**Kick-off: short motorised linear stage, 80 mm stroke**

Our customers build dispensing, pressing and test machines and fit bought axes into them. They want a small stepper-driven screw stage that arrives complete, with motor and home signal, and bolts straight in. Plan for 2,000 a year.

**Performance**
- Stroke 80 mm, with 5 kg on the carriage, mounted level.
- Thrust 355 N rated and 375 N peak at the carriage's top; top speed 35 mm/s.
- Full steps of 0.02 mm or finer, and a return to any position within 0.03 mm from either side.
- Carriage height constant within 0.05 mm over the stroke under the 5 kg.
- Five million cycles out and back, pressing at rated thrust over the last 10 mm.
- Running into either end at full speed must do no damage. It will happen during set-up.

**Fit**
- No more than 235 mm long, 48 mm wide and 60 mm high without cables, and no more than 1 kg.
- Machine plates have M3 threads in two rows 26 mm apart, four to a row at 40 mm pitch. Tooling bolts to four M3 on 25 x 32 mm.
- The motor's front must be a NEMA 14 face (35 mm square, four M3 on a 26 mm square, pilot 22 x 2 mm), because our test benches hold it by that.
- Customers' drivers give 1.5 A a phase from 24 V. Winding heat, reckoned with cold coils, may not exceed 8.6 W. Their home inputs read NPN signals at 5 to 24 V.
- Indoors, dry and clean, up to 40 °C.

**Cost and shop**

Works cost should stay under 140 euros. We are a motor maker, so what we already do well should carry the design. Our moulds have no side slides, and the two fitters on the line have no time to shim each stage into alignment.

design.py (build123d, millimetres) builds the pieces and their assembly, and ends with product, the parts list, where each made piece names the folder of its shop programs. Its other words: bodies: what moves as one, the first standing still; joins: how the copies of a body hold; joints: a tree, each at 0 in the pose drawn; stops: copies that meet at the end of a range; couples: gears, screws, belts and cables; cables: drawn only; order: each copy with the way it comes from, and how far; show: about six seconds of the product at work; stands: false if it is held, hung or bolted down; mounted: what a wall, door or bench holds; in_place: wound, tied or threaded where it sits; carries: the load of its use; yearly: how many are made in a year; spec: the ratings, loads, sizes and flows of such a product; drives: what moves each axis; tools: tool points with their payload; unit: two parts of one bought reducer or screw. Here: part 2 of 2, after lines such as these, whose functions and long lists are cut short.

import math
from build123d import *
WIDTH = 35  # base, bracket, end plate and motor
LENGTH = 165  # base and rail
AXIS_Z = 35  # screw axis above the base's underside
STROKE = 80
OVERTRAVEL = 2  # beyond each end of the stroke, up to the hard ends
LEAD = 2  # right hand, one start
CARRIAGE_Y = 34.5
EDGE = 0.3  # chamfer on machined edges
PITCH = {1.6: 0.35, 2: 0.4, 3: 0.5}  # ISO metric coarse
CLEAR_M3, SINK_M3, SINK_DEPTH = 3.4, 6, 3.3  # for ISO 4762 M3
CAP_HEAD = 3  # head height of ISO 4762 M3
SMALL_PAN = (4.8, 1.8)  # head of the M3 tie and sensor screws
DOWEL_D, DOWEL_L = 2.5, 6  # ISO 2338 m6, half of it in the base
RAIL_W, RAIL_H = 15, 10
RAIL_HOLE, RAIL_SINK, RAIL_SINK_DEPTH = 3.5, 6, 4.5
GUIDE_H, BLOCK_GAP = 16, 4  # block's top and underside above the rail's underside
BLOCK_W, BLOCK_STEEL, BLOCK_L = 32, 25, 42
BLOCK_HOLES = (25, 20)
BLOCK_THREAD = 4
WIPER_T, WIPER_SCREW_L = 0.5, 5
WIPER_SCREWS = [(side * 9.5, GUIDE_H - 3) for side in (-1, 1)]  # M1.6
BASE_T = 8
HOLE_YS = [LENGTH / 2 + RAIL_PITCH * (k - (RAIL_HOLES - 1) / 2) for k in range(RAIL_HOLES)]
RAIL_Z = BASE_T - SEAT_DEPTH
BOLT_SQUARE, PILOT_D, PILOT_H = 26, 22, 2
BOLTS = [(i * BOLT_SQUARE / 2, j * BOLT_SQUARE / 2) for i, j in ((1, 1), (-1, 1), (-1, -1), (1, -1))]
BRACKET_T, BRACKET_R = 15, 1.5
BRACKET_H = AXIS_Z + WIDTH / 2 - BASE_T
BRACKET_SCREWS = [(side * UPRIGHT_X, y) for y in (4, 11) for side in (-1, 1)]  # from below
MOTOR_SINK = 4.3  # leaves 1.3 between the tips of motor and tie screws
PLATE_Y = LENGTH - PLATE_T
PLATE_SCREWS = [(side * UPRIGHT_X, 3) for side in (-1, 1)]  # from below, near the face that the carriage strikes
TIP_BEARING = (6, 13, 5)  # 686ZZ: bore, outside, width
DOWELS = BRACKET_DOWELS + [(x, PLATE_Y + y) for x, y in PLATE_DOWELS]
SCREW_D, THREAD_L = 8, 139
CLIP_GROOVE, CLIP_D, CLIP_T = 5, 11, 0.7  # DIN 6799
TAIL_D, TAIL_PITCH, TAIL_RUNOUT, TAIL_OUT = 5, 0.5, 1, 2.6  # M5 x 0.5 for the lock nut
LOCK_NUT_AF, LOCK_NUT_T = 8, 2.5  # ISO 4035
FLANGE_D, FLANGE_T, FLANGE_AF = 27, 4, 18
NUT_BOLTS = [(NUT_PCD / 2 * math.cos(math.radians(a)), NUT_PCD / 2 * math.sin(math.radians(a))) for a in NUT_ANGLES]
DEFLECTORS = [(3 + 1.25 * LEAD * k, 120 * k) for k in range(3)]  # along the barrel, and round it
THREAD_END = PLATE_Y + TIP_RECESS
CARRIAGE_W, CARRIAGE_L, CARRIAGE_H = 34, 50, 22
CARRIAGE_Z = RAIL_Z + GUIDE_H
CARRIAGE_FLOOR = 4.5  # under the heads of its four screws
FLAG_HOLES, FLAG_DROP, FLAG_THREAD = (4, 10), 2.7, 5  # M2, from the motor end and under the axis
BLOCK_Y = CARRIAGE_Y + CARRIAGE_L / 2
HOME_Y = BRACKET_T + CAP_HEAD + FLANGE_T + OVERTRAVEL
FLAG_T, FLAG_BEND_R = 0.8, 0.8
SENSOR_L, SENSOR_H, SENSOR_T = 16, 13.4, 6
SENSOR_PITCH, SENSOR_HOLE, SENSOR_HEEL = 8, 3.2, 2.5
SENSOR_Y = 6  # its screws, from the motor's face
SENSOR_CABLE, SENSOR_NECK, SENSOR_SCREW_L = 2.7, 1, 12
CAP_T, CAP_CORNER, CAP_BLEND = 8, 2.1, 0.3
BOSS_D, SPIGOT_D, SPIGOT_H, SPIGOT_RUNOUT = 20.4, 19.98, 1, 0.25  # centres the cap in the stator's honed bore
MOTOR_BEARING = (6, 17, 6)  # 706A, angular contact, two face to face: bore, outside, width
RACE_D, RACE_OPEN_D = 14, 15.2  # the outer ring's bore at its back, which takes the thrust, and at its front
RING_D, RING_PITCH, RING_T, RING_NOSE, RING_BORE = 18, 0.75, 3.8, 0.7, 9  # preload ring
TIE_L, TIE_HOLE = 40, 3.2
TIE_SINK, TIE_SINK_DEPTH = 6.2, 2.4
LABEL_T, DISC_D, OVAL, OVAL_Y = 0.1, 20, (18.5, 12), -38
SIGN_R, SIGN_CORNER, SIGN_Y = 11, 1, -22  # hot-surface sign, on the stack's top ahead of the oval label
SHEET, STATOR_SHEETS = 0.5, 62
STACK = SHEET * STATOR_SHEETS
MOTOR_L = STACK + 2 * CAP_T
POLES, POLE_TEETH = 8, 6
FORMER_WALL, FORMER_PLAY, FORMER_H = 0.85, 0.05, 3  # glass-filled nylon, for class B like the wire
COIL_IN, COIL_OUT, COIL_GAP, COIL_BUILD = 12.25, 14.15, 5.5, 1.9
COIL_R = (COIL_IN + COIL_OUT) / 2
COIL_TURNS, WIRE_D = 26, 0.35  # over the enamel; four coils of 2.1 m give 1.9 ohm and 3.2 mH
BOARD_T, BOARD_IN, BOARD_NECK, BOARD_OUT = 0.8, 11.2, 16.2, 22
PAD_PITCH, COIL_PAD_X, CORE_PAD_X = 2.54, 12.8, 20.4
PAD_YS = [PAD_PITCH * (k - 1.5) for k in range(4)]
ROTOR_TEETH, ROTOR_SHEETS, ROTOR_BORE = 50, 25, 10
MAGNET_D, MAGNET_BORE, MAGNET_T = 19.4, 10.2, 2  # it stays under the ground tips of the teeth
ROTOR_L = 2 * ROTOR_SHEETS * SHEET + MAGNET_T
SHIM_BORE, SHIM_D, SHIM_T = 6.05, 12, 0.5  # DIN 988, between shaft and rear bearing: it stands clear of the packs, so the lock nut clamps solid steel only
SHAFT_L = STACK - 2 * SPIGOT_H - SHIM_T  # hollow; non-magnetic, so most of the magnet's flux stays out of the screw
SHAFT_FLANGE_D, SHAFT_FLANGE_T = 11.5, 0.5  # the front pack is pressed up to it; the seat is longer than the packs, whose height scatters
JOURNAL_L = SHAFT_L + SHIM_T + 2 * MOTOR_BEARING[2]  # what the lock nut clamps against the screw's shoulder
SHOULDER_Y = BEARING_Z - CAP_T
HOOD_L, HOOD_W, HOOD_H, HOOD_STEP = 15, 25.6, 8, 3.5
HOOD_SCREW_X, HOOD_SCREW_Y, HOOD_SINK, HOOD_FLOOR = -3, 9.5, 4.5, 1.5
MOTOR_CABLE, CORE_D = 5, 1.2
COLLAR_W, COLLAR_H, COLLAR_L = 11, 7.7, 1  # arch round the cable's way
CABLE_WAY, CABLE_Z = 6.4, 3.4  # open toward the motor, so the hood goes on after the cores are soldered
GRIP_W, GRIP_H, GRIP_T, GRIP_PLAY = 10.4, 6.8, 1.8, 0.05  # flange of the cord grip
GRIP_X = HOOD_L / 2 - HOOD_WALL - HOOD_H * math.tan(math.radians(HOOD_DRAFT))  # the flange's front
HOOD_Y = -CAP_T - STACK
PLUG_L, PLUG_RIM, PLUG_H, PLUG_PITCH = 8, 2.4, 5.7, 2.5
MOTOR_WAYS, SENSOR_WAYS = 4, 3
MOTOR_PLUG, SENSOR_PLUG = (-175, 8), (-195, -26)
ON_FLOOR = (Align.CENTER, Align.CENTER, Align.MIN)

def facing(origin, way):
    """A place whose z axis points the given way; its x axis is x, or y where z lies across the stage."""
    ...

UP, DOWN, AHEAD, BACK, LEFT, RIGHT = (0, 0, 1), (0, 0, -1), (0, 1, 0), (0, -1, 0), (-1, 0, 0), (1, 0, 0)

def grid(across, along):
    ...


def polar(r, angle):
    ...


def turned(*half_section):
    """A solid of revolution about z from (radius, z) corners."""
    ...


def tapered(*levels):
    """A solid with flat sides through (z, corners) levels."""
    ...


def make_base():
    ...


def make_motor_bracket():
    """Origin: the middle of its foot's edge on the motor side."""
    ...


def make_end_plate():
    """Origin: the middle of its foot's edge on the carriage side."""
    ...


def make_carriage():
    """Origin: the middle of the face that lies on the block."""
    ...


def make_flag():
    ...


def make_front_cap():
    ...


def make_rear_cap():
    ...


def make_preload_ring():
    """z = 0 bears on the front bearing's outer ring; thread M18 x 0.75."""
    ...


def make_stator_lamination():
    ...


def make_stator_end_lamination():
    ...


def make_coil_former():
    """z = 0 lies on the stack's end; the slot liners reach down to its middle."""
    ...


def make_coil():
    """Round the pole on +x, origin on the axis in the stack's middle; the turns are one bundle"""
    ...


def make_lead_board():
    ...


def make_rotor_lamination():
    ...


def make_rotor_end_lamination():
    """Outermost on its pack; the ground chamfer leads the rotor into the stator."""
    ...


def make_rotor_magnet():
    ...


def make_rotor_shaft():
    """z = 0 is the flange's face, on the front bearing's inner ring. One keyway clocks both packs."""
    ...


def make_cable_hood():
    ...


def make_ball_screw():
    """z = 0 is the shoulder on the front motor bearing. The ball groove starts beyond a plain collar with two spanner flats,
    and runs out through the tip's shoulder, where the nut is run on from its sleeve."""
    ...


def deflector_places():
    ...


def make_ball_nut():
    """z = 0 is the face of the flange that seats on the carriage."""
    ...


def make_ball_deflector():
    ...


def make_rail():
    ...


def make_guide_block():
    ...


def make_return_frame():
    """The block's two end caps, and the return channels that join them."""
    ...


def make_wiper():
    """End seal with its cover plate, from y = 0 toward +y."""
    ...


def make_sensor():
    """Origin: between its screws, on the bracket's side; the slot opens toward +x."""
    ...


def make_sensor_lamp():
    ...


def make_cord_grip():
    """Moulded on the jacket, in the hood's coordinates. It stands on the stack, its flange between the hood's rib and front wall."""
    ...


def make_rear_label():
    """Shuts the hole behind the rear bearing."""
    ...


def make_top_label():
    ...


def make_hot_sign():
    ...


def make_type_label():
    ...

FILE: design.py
def make_plug(ways):
    """Lies on z = 0; its cable enters at x = 0."""
    last = PLUG_PITCH * (ways - 1) / 2
    with BuildPart() as plug:
        Box(PLUG_L, 2 * (last + PLUG_RIM), PLUG_H - 0.8, align=(Align.MAX, Align.CENTER, Align.MIN))
        with Locations([(0, side * last, 0) for side in (-1, 1)]):
            Box(PLUG_L, 1, PLUG_H, align=(Align.MAX, Align.CENTER, Align.MIN))  # keys
        with Locations([(-PLUG_L, PLUG_PITCH * k - last, 2.4) for k in range(ways)]):
            Box(PLUG_L, 1, 1, mode=Mode.SUBTRACT)
    return plug.part


# ---------------------------------------------------------------- Bought: standard parts
def ring_split(bore, outside):
    return bore / 2 + 0.16 * (outside - bore)


def make_inner_ring(bore, outside, width):
    with BuildPart() as ring:
        Cylinder(ring_split(bore, outside), width, align=ON_FLOOR)
        Hole(bore / 2)
    return ring.part


def make_outer_ring(bore, outside, width):
    """With both shields, which stand back from the faces."""
    r, lip, gap = outside / 2, outside / 2 - 0.13 * (outside - bore), ring_split(bore, outside) + 0.15
    with BuildPart() as ring:
        add(turned((gap, 0.3), (lip, 0.3), (lip, 0), (r - 0.2, 0), (r, 0.2), (r, width - 0.2), (r - 0.2, width), (lip, width), (lip, width - 0.3), (gap, width - 0.3)))
    return ring.part


def make_thrust_outer_ring(bore, outside, width):
    """Of an angular contact bearing, with both seals; its broad back is at the top."""
    r, front, back, gap = outside / 2, RACE_OPEN_D / 2, RACE_D / 2, ring_split(bore, outside) + 0.15
    with BuildPart() as ring:
        add(turned((gap, 0.3), (front, 0.3), (front, 0), (r - 0.2, 0), (r, 0.2), (r, width - EDGE), (r - EDGE, width), (back, width), (back, width - 0.3), (gap, width - 0.3)))
    return ring.part


def make_lock_nut():
    """ISO 4035."""
    r, corner = LOCK_NUT_AF / 2, LOCK_NUT_AF / math.sqrt(3)
    with BuildPart() as nut:
        with BuildSketch():
            RegularPolygon(corner, 6)
        extrude(amount=LOCK_NUT_T)
        add(turned((TAIL_D / 2, 0), (r, 0), (corner + 0.1, 0.5), (corner + 0.1, LOCK_NUT_T - 0.5), (r, LOCK_NUT_T), (TAIL_D / 2, LOCK_NUT_T)), mode=Mode.INTERSECT)
    return nut.part


def make_shim():
    """DIN 988."""
    with BuildPart() as shim:
        Cylinder(SHIM_D / 2, SHIM_T, align=ON_FLOOR)
        Hole(SHIM_BORE / 2)
    return shim.part


def make_dowel():
    """ISO 2338."""
    with BuildPart() as dowel:
        Cylinder(DOWEL_D / 2, DOWEL_L, align=ON_FLOOR)
        chamfer(dowel.edges().filter_by(GeomType.CIRCLE), DOWEL_D / 10)
    return dowel.part


def make_clip():
    """DIN 6799, open toward -y."""
    with BuildPart() as clip:
        with BuildSketch():
            Circle(CLIP_D / 2)
            Circle(CLIP_GROOVE / 2, mode=Mode.SUBTRACT)
            Polygon((-2.05, 0), (-2.05, -1.8), (-3, -CLIP_D / 2), (3, -CLIP_D / 2), (2.05, -1.8), (2.05, 0), align=None, mode=Mode.SUBTRACT)
            with PolarLocations(CLIP_GROOVE / 2, 2, 30, 240):
                Circle(1.3, mode=Mode.SUBTRACT)
        extrude(amount=CLIP_T)
    return clip.part


def shank(d, length):
    tip = 0.12 * d
    return turned((0, 0), (0, -length), (d / 2 - tip, -length), (d / 2, tip - length), (d / 2, 0))


def make_cap_screw(length):
    """ISO 4762 M3."""
    with BuildPart() as screw:
        Cylinder(5.5 / 2, CAP_HEAD, align=ON_FLOOR)
        chamfer(screw.edges().sort_by(Axis.Z)[-1], 0.25)
        with BuildSketch(Plane.XY.offset(CAP_HEAD)):
            RegularPolygon(2.5 / 2, 6, major_radius=False)
        extrude(amount=-1.65, mode=Mode.SUBTRACT)
        add(shank(3, length))
    return screw.part


def pan_head(d, height):
    with BuildPart() as head:
        Cylinder(d / 2, height, align=ON_FLOOR)
        fillet(head.edges().sort_by(Axis.Z)[-1], 0.5 * height)
        arm, floor, w = 0.3 * d, 0.3 * height, 0.07 * d
        with PolarLocations(0, 2, 0, 180):  # cross recess
            add(tapered((floor, grid(0.7 * arm, 2 * w)), (height, grid(2 * arm, 2 * w))), mode=Mode.SUBTRACT)
    return head.part


def make_pan_screw(d, length, head, height):
    with BuildPart() as screw:
        add(pan_head(head, height))
        add(shank(d, length))
    return screw.part


# ---------------------------------------------------------------- Assembly
def on_axis(y, way):
    return facing((0, y, AXIS_Z), way)


STACK_FRONT, STACK_REAR = -CAP_T, -CAP_T - STACK
STACK_MIDDLE = STACK_FRONT - STACK / 2
ROTOR_MIDDLE = STACK_FRONT - SPIGOT_H - SHAFT_FLANGE_T - ROTOR_L / 2
BOARD_Y = STACK_REAR - FORMER_H
HOOD_AT = facing((-WIDTH / 2, HOOD_Y, AXIS_Z), LEFT)
SENSOR_AT = facing((-WIDTH / 2, SENSOR_Y, AXIS_Z), LEFT)
FLAG_AT = Location(Plane((-CARRIAGE_W / 2, CARRIAGE_Y, AXIS_Z), x_dir=BACK, z_dir=LEFT))

if __name__ == "__main__":
    stator_lamination, rotor_lamination = make_stator_lamination(), make_rotor_lamination()
    rotor_end, dowel = make_rotor_end_lamination(), make_dowel()
    former, coil, wiper, deflector = make_coil_former(), make_coil(), make_wiper(), make_ball_deflector()
    inner_ring, outer_ring = make_inner_ring(*MOTOR_BEARING), make_thrust_outer_ring(*MOTOR_BEARING)
    m3x8, m3x10, m3x12, m3x14 = (make_cap_screw(length) for length in (8, 10, 12, 14))
    tie_screw, sensor_screw, m2x5 = make_pan_screw(3, TIE_L, *SMALL_PAN), make_pan_screw(3, SENSOR_SCREW_L, *SMALL_PAN), make_pan_screw(2, 5, 4, 1.6)
    wiper_screw = make_pan_screw(1.6, WIPER_SCREW_L, 3.2, 1.3)
    stack_ends = [on_axis(STACK_FRONT, AHEAD), on_axis(STACK_REAR, BACK)]
    bearing_places = [place * Location((0, 0, -SPIGOT_H)) for place in stack_ends]
    packs = [on_axis(ROTOR_MIDDLE, way) * Location((0, 0, MAGNET_T / 2)) for way in (AHEAD, BACK)]
    assembly = Compound(children=[
        Location((0, 0, 0)) * make_base(),  # Base-1
        Location((0, LENGTH / 2, RAIL_Z)) * make_rail(),  # Rail-1
        *[Location((0, y, RAIL_Z + RAIL_H - RAIL_SINK_DEPTH)) * m3x12 for y in HOLE_YS],  # Rail screw
        *[Location((x, y, BASE_T - DOWEL_L / 2)) * dowel for x, y in DOWELS],  # Dowel
        Location((0, 0, BASE_T)) * make_motor_bracket(),  # Motor bracket-1
        *[facing((x, y, SINK_DEPTH), DOWN) * m3x10 for x, y in BRACKET_SCREWS],  # Bracket screw
        Location((0, PLATE_Y, BASE_T)) * make_end_plate(),  # End plate-1
        *[facing((x, PLATE_Y + y, SINK_DEPTH), DOWN) * m3x12 for x, y in PLATE_SCREWS],  # End plate screw
        on_axis(THREAD_END, AHEAD) * make_inner_ring(*TIP_BEARING),  # Tip bearing inner ring-1
        on_axis(THREAD_END, AHEAD) * make_outer_ring(*TIP_BEARING),  # Tip bearing outer ring-1
        on_axis(THREAD_END + TIP_BEARING[2], AHEAD) * Rot(0, 0, 180) * make_clip(),  # Tip clip-1
        Location((0, BLOCK_Y, RAIL_Z)) * make_guide_block(),  # Guide block-1
        Location((0, BLOCK_Y, RAIL_Z)) * make_return_frame(),  # Return frame-1
        *[Location((0, BLOCK_Y, RAIL_Z), (0, 0, turn)) * Location((0, BLOCK_L / 2, 0)) * wiper for turn in (0, 180)],  # Wiper
        *[facing((x, BLOCK_Y + way[1] * (BLOCK_L / 2 + WIPER_T), RAIL_Z + z), way) * wiper_screw for way in (AHEAD, BACK) for x, z in WIPER_SCREWS],  # Wiper screw
        Location((0, BLOCK_Y, CARRIAGE_Z)) * make_carriage(),  # Carriage-1
        *[Location((x, BLOCK_Y + y, CARRIAGE_Z + CARRIAGE_FLOOR)) * m3x8 for x, y in grid(*BLOCK_HOLES)],  # Carriage screw
        on_axis(SHOULDER_Y, AHEAD) * make_ball_screw(),  # Ball screw-1
        on_axis(CARRIAGE_Y, AHEAD) * make_ball_nut(),  # Ball nut-1
        *[on_axis(CARRIAGE_Y, AHEAD) * place * deflector for place in deflector_places()],  # Ball deflector
        *[facing((x, CARRIAGE_Y - FLANGE_T, AXIS_Z + z), BACK) * m3x10 for x, z in NUT_BOLTS],  # Nut screw
        FLAG_AT * make_flag(),  # Flag-1
        *[FLAG_AT * Location((-x, -FLAG_DROP, FLAG_T)) * m2x5 for x in FLAG_HOLES],  # Flag screw
        SENSOR_AT * make_sensor(),  # Sensor-1
        SENSOR_AT * make_sensor_lamp(),  # Sensor lamp-1
        *[SENSOR_AT * Location((0, side * SENSOR_PITCH / 2, SENSOR_T)) * sensor_screw for side in (-1, 1)],  # Sensor screw
        *[facing((x, BRACKET_T - MOTOR_SINK, AXIS_Z + z), AHEAD) * m3x14 for x, z in BOLTS],  # Motor screw
        on_axis(STACK_FRONT, AHEAD) * make_front_cap(),  # Front cap-1
        on_axis(SHOULDER_Y, AHEAD) * make_preload_ring(),  # Preload ring-1
        *[on_axis(STACK_FRONT - SHEET * k, BACK) * stator_lamination for k in range(STATOR_SHEETS - 1)],  # Stator lamination
        on_axis(STACK_REAR + SHEET, BACK) * make_stator_end_lamination(),  # Stator end lamination-1
        *[place * former for place in stack_ends],  # Coil former
        *[on_axis(STACK_MIDDLE, BACK) * Rot(0, 0, 360 / POLES * k) * coil for k in range(POLES)],  # Coil
        on_axis(BOARD_Y, BACK) * Rot(0, 0, 180) * make_lead_board(),  # Lead board-1
        on_axis(STACK_REAR, BACK) * make_rear_cap(),  # Rear cap-1
        *[facing((x, TIE_SINK_DEPTH - MOTOR_L, AXIS_Z + z), BACK) * tie_screw for x, z in BOLTS],  # Tie screw
        on_axis(STACK_FRONT - SPIGOT_H, BACK) * make_rotor_shaft(),  # Rotor shaft-1
        *[pack * Location((0, 0, SHEET * k)) * rotor_lamination for pack in packs for k in range(ROTOR_SHEETS - 1)],  # Rotor lamination
        *[pack * Location((0, 0, SHEET * (ROTOR_SHEETS - 1))) * rotor_end for pack in packs],  # Rotor end lamination
        on_axis(ROTOR_MIDDLE + MAGNET_T / 2, BACK) * make_rotor_magnet(),  # Rotor magnet-1
        on_axis(STACK_FRONT - SPIGOT_H - SHAFT_L, BACK) * make_shim(),  # Shim-1
        on_axis(SHOULDER_Y - JOURNAL_L, BACK) * make_lock_nut(),  # Lock nut-1
        *[place * inner_ring for place in bearing_places],  # Motor bearing inner ring
        *[place * outer_ring for place in bearing_places],  # Motor bearing outer ring
        HOOD_AT * make_cable_hood(),  # Cable hood-1
        HOOD_AT * make_cord_grip(),  # Cord grip-1
        *[HOOD_AT * Location((HOOD_SCREW_X, side * HOOD_SCREW_Y, HOOD_FLOOR)) * m2x5 for side in (-1, 1)],  # Hood screw
        on_axis(-MOTOR_L, BACK) * make_rear_label(),  # Rear label-1
        Location((0, OVAL_Y, AXIS_Z + WIDTH / 2)) * make_top_label(),  # Top label-1
        Location((0, SIGN_Y, AXIS_Z + WIDTH / 2)) * make_hot_sign(),  # Hot sign-1
        facing((WIDTH / 2, STACK_MIDDLE, AXIS_Z), RIGHT) * make_type_label(),  # Type label-1
        Location((*MOTOR_PLUG, 0)) * make_plug(MOTOR_WAYS),  # Motor plug-1
        Location((*SENSOR_PLUG, 0)) * make_plug(SENSOR_WAYS),  # Sensor plug-1
    ])


# ---------------------------------------------------------------- Product
def copies(name, count):
    return [f"{name}-{k + 1}" for k in range(count)]


def tapped(d, start, way, depth, pitch=None):
    """An inside thread from start, against the way that its mouth faces."""
    return {"male": False, "d": d, "pitch": pitch or PITCH[d], "from": list(start), "to": [s - w * depth for s, w in zip(start, way)]}


def made(folder, material, finish, **more):
    return {"folder": folder, "material": material, "finish": finish, **more}


def put(names, way, travel, **more):
    return {"put": [names] if isinstance(names, str) else names, "from": list(way), "travel": travel, **more}


def in_motor(r, angle, y):
    x, z = polar(r, angle)
    return [x, y, AXIS_Z + z]


def coil_link(first, lift):
    """Magnet wire from one coil to the next but one, over the front end turns."""
    top, pole = STACK_FRONT + FORMER_WALL + COIL_BUILD + WIRE_D / 2, 360 / POLES
    return {"d": WIRE_D, "finish": "copper", "through": [["frame", in_motor(COIL_R + lift * rise, pole * (first + k / 2), top + 0.8 * rise)] for k, rise in enumerate((0, 1, 1, 1, 0))]}


def coil_end(pad, angles):
    """Magnet wire from a pad of the lead board to the rear end turns of a coil."""
    on_board, on_coil = BOARD_Y - BOARD_T - WIRE_D / 2, STACK_REAR - FORMER_WALL - COIL_BUILD - WIRE_D / 2
    over = [["frame", in_motor(r, angle, on_board - 0.4)] for r, angle in angles[:-1]]
    return {"d": WIRE_D, "finish": "copper", "through": [["frame", [-COIL_PAD_X, on_board, AXIS_Z - PAD_YS[pad]]], *over, ["frame", in_motor(*angles[-1], on_coil)]]}


def motor_core(pad, colour):
    """One core, from the end of the jacket to its pad on the lead board."""
    x, z = -WIDTH / 2 - CABLE_Z + (0.9 if pad in (0, 3) else -0.9), AXIS_Z - math.copysign(0.8, PAD_YS[pad])
    return {"d": CORE_D, "finish": colour, "through": [["frame", [x, JACKET_Y, z], list(BACK)], ["frame", [-CORE_PAD_X, BOARD_Y, AXIS_Z - PAD_YS[pad]], list(BACK)]]}


JACKET_Y = HOOD_Y + GRIP_X - GRIP_T
HOOD_MOUTH = [-WIDTH / 2 - CABLE_Z, HOOD_Y + HOOD_L / 2 + COLLAR_L, AXIS_Z]
SENSOR_MOUTH = [-WIDTH / 2 - SENSOR_T / 2, SENSOR_Y - SENSOR_HEEL - SENSOR_NECK, AXIS_Z]
STATOR_STACK = [*copies("Stator lamination", STATOR_SHEETS - 1), "Stator end lamination-1"]
DIMPLED = copies("Rotor lamination", 2 * (ROTOR_SHEETS - 1))
FRONT_PACK, REAR_PACK = [*DIMPLED[:ROTOR_SHEETS - 1], "Rotor end lamination-1"], [*DIMPLED[ROTOR_SHEETS - 1:], "Rotor end lamination-2"]  # from the magnet outward
GUIDE_BLOCK = ["Guide block-1", "Return frame-1", *copies("Wiper", 2), *copies("Wiper screw", 4)]
BALL_NUT = ["Ball nut-1", *copies("Ball deflector", len(DEFLECTORS))]
SLIDE = ["Carriage-1", *BALL_NUT, *copies("Nut screw", 4), "Flag-1", *copies("Flag screw", 2)]
THRUST_BEARING = "angular contact ball bearing 706A, 6 x 17 x 6, 30 degrees, sealed, 2.03 kN, static 0.8 kN"
GUIDE = f"profile rail and carriage miniature 15, standard, {LENGTH} long, 4.61 kN"
BALL_SCREW = f"ball screw and nut {SCREW_D} x {LEAD}, thread {THREAD_L} long, 1.3 kN, ends machined"
SENSOR = "slotted photoelectric sensor, 5 mm slot, NPN, 5 to 24 V 15 mA, with lamp and cable"
ANODISED, ALUMINIUM = "black anodised", "aluminium 6061-T6"
TO_HOME = HOME_Y - CARRIAGE_Y

product = {
    "name": "NEMA 14 ball screw linear stage, 80 mm stroke",
    "yearly": 2000,
    "pieces": {
        "Base": made("base", ALUMINIUM, ANODISED),
        "Motor bracket": made("motor_bracket", ALUMINIUM, ANODISED),
        "End plate": made("end_plate", ALUMINIUM, ANODISED),
        "Carriage": made("carriage", ALUMINIUM, ANODISED),
        "Flag": made("flag", "steel DC01", "blackened steel"),
        "Front cap": made("front_cap", "aluminium A380", "black paint", threads=[tapped(RING_D, (0, 0, CAP_T + PILOT_H), UP, RING_T, RING_PITCH)]),
        "Rear cap": made("rear_cap", "aluminium A380", "black paint"),
        "Preload ring": made("preload_ring", "brass C360", "brass", threads=[{"male": True, "d": RING_D, "pitch": RING_PITCH, "from": [0, 0, RING_NOSE], "to": [0, 0, RING_NOSE + RING_T]}]),
        "Stator lamination": made("stator_lamination", "electrical steel M400-50A", "#454243 paint"),
        "Stator end lamination": made("stator_end_lamination", "electrical steel M400-50A", "#454243 paint"),
        "Rotor lamination": made("rotor_lamination", "electrical steel M400-50A", "steel"),
        "Rotor end lamination": made("rotor_end_lamination", "electrical steel M400-50A", "steel"),
        "Coil former": made("coil_former", "PA6-GF30", "white plastic"),
        "Lead board": made("lead_board", "FR4", "green"),
        "Rotor shaft": made("rotor_shaft", "stainless steel 303", "stainless steel"),
        "Cable hood": made("cable_hood", "PA6-GF30", "black plastic"),
        "Coil": {"bought": f"enamelled copper wire 0.315 mm, class B, {COIL_TURNS} turns, 0.47 ohm 1.5 A", "material": "copper", "finish": "copper", "grams": 1.5},
        "Rotor magnet": {"bought": f"ring magnet {MAGNET_D} x {MAGNET_BORE} x {MAGNET_T}, neodymium N35H, oriented along, supplied unmagnetised, 1.2 T once magnetised, to 120 C", "material": "neodymium", "finish": "nickel", "grams": 3.2},
        "Rail": {"bought": GUIDE, "material": "bearing steel", "finish": "ground steel", "grams": 175},
        "Guide block": {"bought": GUIDE, "material": "bearing steel", "finish": "ground steel", "grams": 52,
                        "threads": [tapped(3, (x, y, GUIDE_H), UP, BLOCK_THREAD) for x, y in grid(*BLOCK_HOLES)]},
        "Return frame": {"bought": GUIDE, "material": "acetal (POM)", "finish": "black plastic", "grams": 5,
                         "threads": [tapped(1.6, (x, way[1] * BLOCK_L / 2, z), way, WIPER_SCREW_L + 1) for way in (AHEAD, BACK) for x, z in WIPER_SCREWS]},
        "Wiper screw": {"bought": GUIDE, "material": "stainless steel", "finish": "stainless steel", "grams": 0.1,
                        "threads": [{"male": True, "d": 1.6, "pitch": PITCH[1.6], "from": [0, 0, 0], "to": [0, 0, -WIPER_SCREW_L]}]},
        "Wiper": {"bought": GUIDE, "material": "stainless steel", "finish": "stainless steel", "grams": 1},
        "Ball screw": {"bought": BALL_SCREW, "material": "bearing steel", "finish": "bright steel", "grams": 68,
                       "threads": [{"male": True, "d": TAIL_D, "pitch": TAIL_PITCH, "from": [0, 0, TAIL_RUNOUT - JOURNAL_L], "to": [0, 0, -JOURNAL_L - TAIL_OUT]}]},
        "Ball nut": {"bought": BALL_SCREW, "material": "bearing steel", "finish": "grey steel", "grams": 19},
        "Ball deflector": {"bought": BALL_SCREW, "material": "acetal (POM)", "finish": "white plastic", "grams": 0.03},
        "Sensor": {"bought": SENSOR, "material": "PBT", "finish": "black plastic", "grams": 2},
        "Sensor lamp": {"bought": SENSOR, "material": "PC", "finish": "red plastic", "grams": 0.03},
        "Motor bearing inner ring": {"bought": THRUST_BEARING, "material": "bearing steel", "finish": "ground steel", "grams": 1.8},
        "Motor bearing outer ring": {"bought": THRUST_BEARING, "material": "bearing steel", "finish": "ground steel", "grams": 4},
        "Shim": {"bought": f"shim ring DIN 988, {MOTOR_BEARING[0]} x {SHIM_D} x {SHIM_T}", "material": "steel", "finish": "bright steel", "grams": 0.3},
        "Lock nut": {"bought": f"ISO4035 M{TAIL_D}x{TAIL_PITCH}"},
        "Dowel": {"bought": f"ISO2338 {DOWEL_D}x{DOWEL_L}"},
        "Tip bearing inner ring": {"bought": "BEARING 686"},
        "Tip bearing outer ring": {"bought": "BEARING 686"},
        "Tip clip": {"bought": "DIN6799 5", "finish": "blackened steel"},
        "Rail screw": {"bought": "ISO4762 M3x12", "finish": "stainless steel"},
        "Bracket screw": {"bought": "ISO4762 M3x10", "finish": "blackened steel"},
        "End plate screw": {"bought": "ISO4762 M3x12", "finish": "blackened steel"},
        "Carriage screw": {"bought": "ISO4762 M3x8", "finish": "blackened steel"},
        "Nut screw": {"bought": "ISO4762 M3x10", "finish": "stainless steel"},
        "Motor screw": {"bought": "ISO4762 M3x14", "finish": "blackened steel"},
        "Sensor screw": {"bought": f"machine screw M3x{SENSOR_SCREW_L}, small pan head, cross recess", "material": "steel", "finish": "blackened steel", "grams": 0.8,
                         "threads": [{"male": True, "d": 3, "pitch": PITCH[3], "from": [0, 0, 0], "to": [0, 0, -SENSOR_SCREW_L]}]},
        "Flag screw": {"bought": "ISO7045 M2x5", "finish": "blackened steel"},
        "Hood screw": {"bought": "ISO7045 M2x5", "finish": "blackened steel"},
        "Tie screw": {"bought": f"motor tie screw M3x{TIE_L}, small pan head, cross recess", "material": "steel", "finish": "blackened steel", "grams": 2.3,
                      "threads": [{"male": True, "d": 3, "pitch": PITCH[3], "from": [0, 0, 10 - TIE_L], "to": [0, 0, -TIE_L]}]},
        "Cord grip": {"bought": f"cord grip for {MOTOR_CABLE} mm cable, moulded on the jacket, to 125 C", "material": "rubber EPDM", "finish": "black rubber", "grams": 0.15},
        "Rear label": {"bought": f"self-adhesive polyester disc {DISC_D}", "material": "PET", "finish": "white plastic", "grams": 0.04},
        "Top label": {"bought": "self-adhesive polyester label, oval", "material": "PET", "finish": "white plastic", "grams": 0.02},
        "Type label": {"bought": "self-adhesive polyester label, oblong", "material": "PET", "finish": "white plastic", "grams": 0.02},
        "Hot sign": {"bought": "self-adhesive polyester label, hot-surface sign ISO 7010 W017", "material": "PET", "finish": "#f2c200 plastic", "grams": 0.02},
        "Motor plug": {"bought": f"keyed plug, {MOTOR_WAYS} ways, 2.5 pitch, 3 A", "material": "PA6", "finish": "white plastic", "grams": 0.6},
        "Sensor plug": {"bought": f"keyed plug, {SENSOR_WAYS} ways, 2.5 pitch, 3 A", "material": "PA6", "finish": "black plastic", "grams": 0.5},
    },

    "bodies": {
        "frame": ["Base-1"],
        "carriage": [*SLIDE, *GUIDE_BLOCK, *copies("Carriage screw", 4)],
        "rotor": ["Rotor shaft-1", "Ball screw-1", *FRONT_PACK, *REAR_PACK, "Rotor magnet-1", "Shim-1", "Lock nut-1", *copies("Motor bearing inner ring", 2), "Tip bearing inner ring-1", "Tip clip-1"],
    },
    "joins": [
        *[[a, b, "press"] for pack in (STATOR_STACK, FRONT_PACK, REAR_PACK) for a, b in zip(pack, pack[1:])],  # pegs in pits
        *[[lamination, "Rotor shaft-1", "press"] for lamination in FRONT_PACK + REAR_PACK],
        *[["Rotor magnet-1", pack[0], "glue"] for pack in (FRONT_PACK, REAR_PACK)],
        *[[part, "Ball screw-1", "press"] for part in ("Rotor shaft-1", *copies("Motor bearing inner ring", 2))],
        *[[dowel, "Base-1", "press"] for dowel in copies("Dowel", len(DOWELS))],
        ["Preload ring-1", "Front cap-1", "glue"],  # thread locker keeps the setting; the lock nut and the M2 and M3 screws have it too
        ["Tip clip-1", "Ball screw-1", "snap"],
        *[[coil, former, "linked"] for coil in copies("Coil", POLES) for former in copies("Coil former", 2)],
        ["Lead board-1", "Coil former-2", "glue"],  # a drop on each peg
        ["Rear label-1", "Rear cap-1", "glue"],
        ["Top label-1", STATOR_STACK[-3], "glue"],
        ["Hot sign-1", STATOR_STACK[STATOR_SHEETS // 2], "glue"],
        ["Type label-1", STATOR_STACK[STATOR_SHEETS // 2], "glue"],
    ],
    "joints": [
        {"name": "travel", "type": "slide", "on": "frame", "moves": "carriage", "at": [0, BLOCK_Y, CARRIAGE_Z], "axis": list(AHEAD),
         "range": [TO_HOME - OVERTRAVEL, TO_HOME + STROKE + OVERTRAVEL]},
        {"name": "rotor", "type": "hinge", "on": "frame", "moves": "rotor", "at": [0, STACK_FRONT, AXIS_Z], "axis": list(AHEAD)},
    ],
    "couples": [{"follows": "rotor", "drive": "travel", "ratio": -360 / LEAD, "between": ["Ball screw-1", "Ball nut-1"], "unit": True}],
    # A stalled motor pushes with 600 N; running into a hard end at full speed, the rotor's 0.02 J raises that to 1.2 kN at most.
    # One motor bearing takes the thrust each way: it bears 2.4 kN along its axis at rest, and 355 N for 420 million turns.
    "stops": [  # at the motor end all four nut screws meet the bracket
        {"joint": "travel", "at": TO_HOME - OVERTRAVEL, "between": ["Nut screw-1", "Motor bracket-1"]},
        {"joint": "travel", "at": TO_HOME + STROKE + OVERTRAVEL, "between": ["Carriage-1", "End plate-1"]},
    ],
    # The motor holds about 0.21 N m at 1.5 A and pulls 0.15 at low speed; 375 N takes 375 x 0.002 / (2 pi x 0.9) = 0.13 N m.
    # Thrust and speed are separate limits: 24 V gives the full thrust up to 20 mm/s, and about 280 N at 35 mm/s, 1050 rpm.
    # No brake and no encoder: set upright, a load sinks when the power is off.
    "drives": [{"joint": "travel", "by": [STATOR_STACK[STATOR_SHEETS // 4], FRONT_PACK[ROTOR_SHEETS // 2]], "rated": 355, "peak": 375, "speed": 35, "brake": False}],
    "tools": [{"on": "Carriage-1", "at": [0, BLOCK_Y, CARRIAGE_Z + CARRIAGE_H], "payload_kg": 5}],
    # Supply rails, both from the user's controller, which stands outside with its stop button; that button cuts the driver's supply:
    #   24 V, fused at 2 A, to a current-regulating stepper driver: 1.5 A a phase into 1.9 ohm, by the motor plug (3 A), the motor cable (4 x 0.3 mm2, rubber, to 125 C)
    #     and the lead board. Red A+ and red-white A- feed coils 1, 3, 5, 7 in series; green B+ and green-white B- feed coils 2, 4, 6, 8.
    #     The four coils of a phase are wound left and right in turn.
    #   5 to 24 V 15 mA to the home sensor, by the sensor plug and cable: brown plus, blue ground, black NPN output to the home input, white unused.
    "cables": [
        {"d": MOTOR_CABLE, "finish": "black rubber", "through": [
            ["frame", [HOOD_MOUTH[0], JACKET_Y, AXIS_Z], list(AHEAD)], ["frame", HOOD_MOUTH, list(AHEAD)], ["frame", [-35, -15.5, 35], [-1, 0.15, 0]], ["frame", [-63, -12, 34]],
            ["frame", [-84, -9.5, 32]], ["frame", [-103, -6.5, 29.5]], ["frame", [-120, -1.5, 24]], ["frame", [-135, 3, 16]], ["frame", [-155, 7, 6]], ["frame", [*MOTOR_PLUG, 2.6], list(LEFT)]]},
        {"d": SENSOR_CABLE, "finish": "black rubber", "through": [
            ["frame", SENSOR_MOUTH, list(BACK)], ["frame", [-23, -6.5, 32.5]], ["frame", [-28, -9.5, 25.5]], ["frame", [-40, -9, 18]], ["frame", [-62, -9.5, 16.5]],
            ["frame", [-86, -12, 18.5]], ["frame", [-109, -15.5, 22.5]], ["frame", [-130, -19.5, 25.5]], ["frame", [-145, -21.5, 24.5]], ["frame", [-172, -25, 8]], ["frame", [*SENSOR_PLUG, 2.4], list(LEFT)]]},
        motor_core(0, "green plastic"), motor_core(1, "red plastic"), motor_core(2, "#e08080 plastic"), motor_core(3, "#90d090 plastic"),
        coil_end(0, [(COIL_R, 150), (COIL_R, 135)]),
        coil_end(1, [(11.6, 165), (11.6, 130), (COIL_R, 90)]),
        coil_end(2, [(11.6, 195), (COIL_R, 200), (COIL_R, 190)]),
        coil_end(3, [(COIL_R, 210), (COIL_R, 225)]),
        *[coil_link(first, lift) for first, lift in ((4, 0.6), (6, 0.6), (0, 0.6), (5, -0.6), (7, -0.6), (1, -0.6))],
    ],
    "order": [
        *[{"group": name, "steps": [{"put": [pack[0]]}, *[put(sheet, way, 5) for sheet in pack[1:]]]}  # the die presses each sheet on to the last
          for name, pack, way in (("stack", STATOR_STACK, BACK), ("front pack", FRONT_PACK, AHEAD), ("rear pack", REAR_PACK, BACK))],
        {"group": "stator", "steps": [
            {"put": ["@stack"]},  # honed and painted as one
            put("Coil former-1", AHEAD, 20),
            put("Coil former-2", BACK, 20),
            {"put": copies("Coil", POLES), "in_place": "wound"},
            put("Lead board-1", BACK, 10)]},
        {"group": "rotor", "steps": [
            {"put": ["Rotor shaft-1"]},
            put("@front pack", BACK, 35),
            put("Rotor magnet-1", BACK, 20),
            put("@rear pack", BACK, 20)]},  # then the shaft's bore is honed, and the teeth are ground true to it on a mandrel
        {"group": "front", "steps": [
            {"put": ["Front cap-1"]},
            put("Preload ring-1", AHEAD, 10)]},  # run in by hand
        {"group": "axis", "steps": [
            {"put": ["Ball screw-1", *BALL_NUT]},  # the nut never leaves its screw
            put("Carriage-1", AHEAD, 135),
            put(copies("Nut screw", 4), BACK, 15),  # only run in: the nut still floats
            put("Flag-1", LEFT, 10),
            put(copies("Flag screw", 2), LEFT, 10),
            put("@front", BACK, 55),
            put(["Motor bearing inner ring-1", "Motor bearing outer ring-1"], BACK, 50),
            put("@rotor", BACK, 45),
            put("Shim-1", BACK, 15),
            put(["Motor bearing inner ring-2", "Motor bearing outer ring-2"], BACK, 15),
            put("Lock nut-1", BACK, 10),  # 2 N m
            put("@stator", BACK, 50),
            put("Rear cap-1", BACK, 15),
            put(copies("Tie screw", 4), BACK, 45),  # then the preload ring is set to 0.15 N m, 50 N, and the closed motor is magnetised
            put("Cord grip-1", LEFT, 10),  # with its cable, whose cores are soldered in the open
            put("Cable hood-1", LEFT, 10),
            put(copies("Hood screw", 2), LEFT, 15),
            put("Rear label-1", BACK, 5),
            put("Top label-1", UP, 5),
            put("Hot sign-1", UP, 5),
            put("Type label-1", RIGHT, 5),
            {"put": ["Motor bracket-1"], "path": [[0, 2 * PILOT_H, 0], [0, 0, BRACKET_H]]},
            put(copies("Motor screw", 4), AHEAD, 25, aside={name: [0, TO_HOME + STROKE, 0] for name in SLIDE}),
            put(["Sensor-1", "Sensor lamp-1"], LEFT, 10),
            put(copies("Sensor screw", 2), LEFT, 15),
            put(["Tip bearing inner ring-1", "Tip bearing outer ring-1"], AHEAD, 15),
            put("Tip clip-1", UP, 12),
            put("End plate-1", AHEAD, 15)]},
        {"put": ["Base-1"]},
        put(copies("Dowel", len(DOWELS)), UP, 10),
        put(["Rail-1", *GUIDE_BLOCK], UP, 10),  # pushed against its shoulder
        put(["Rail screw-1", "Rail screw-3", "Rail screw-4"], UP, 20),
        put("Rail screw-2", UP, 20, aside={name: [0, 35, 0] for name in GUIDE_BLOCK}),
        put("@axis", UP, 25),  # on to the four dowels
        put(copies("Bracket screw", 4), DOWN, 15),  # these six with 1.3 N m
        put(copies("End plate screw", 2), DOWN, 15),
        put(copies("Carriage screw", 4), UP, 30),  # with the lip against the block; then, 25 from home, a hex key tightens the nut screws with 1.3 N m
        put(["Motor plug-1", "Sensor plug-1"], UP, 10),
    ],
    "show": [
        {"move": {"travel": TO_HOME}, "seconds": 0.8},
        {"move": {"travel": TO_HOME + STROKE}, "seconds": 2.6, "steady": True},
        {"move": {"travel": TO_HOME + STROKE / 2}, "seconds": 1.8},
        {"move": {"travel": 0}, "seconds": 1.4},
    ],
    "carries": [{"on": ["Carriage-1"], "newtons": 355}],
    "stands": False,
    "mounted": ["Base-1"],
    "spec": {
        "grams": 870,
        "volts": 24,
        "watts": 8.6,
        "loads": [{"on": "Carriage-1", "newtons": 375, "way": list(AHEAD), "at": [0, BLOCK_Y, CARRIAGE_Z + CARRIAGE_H]},
                  {"on": "End plate-1", "newtons": 1200, "way": list(AHEAD), "at": [0, PLATE_Y, CARRIAGE_Z + 2]}],
    },
}
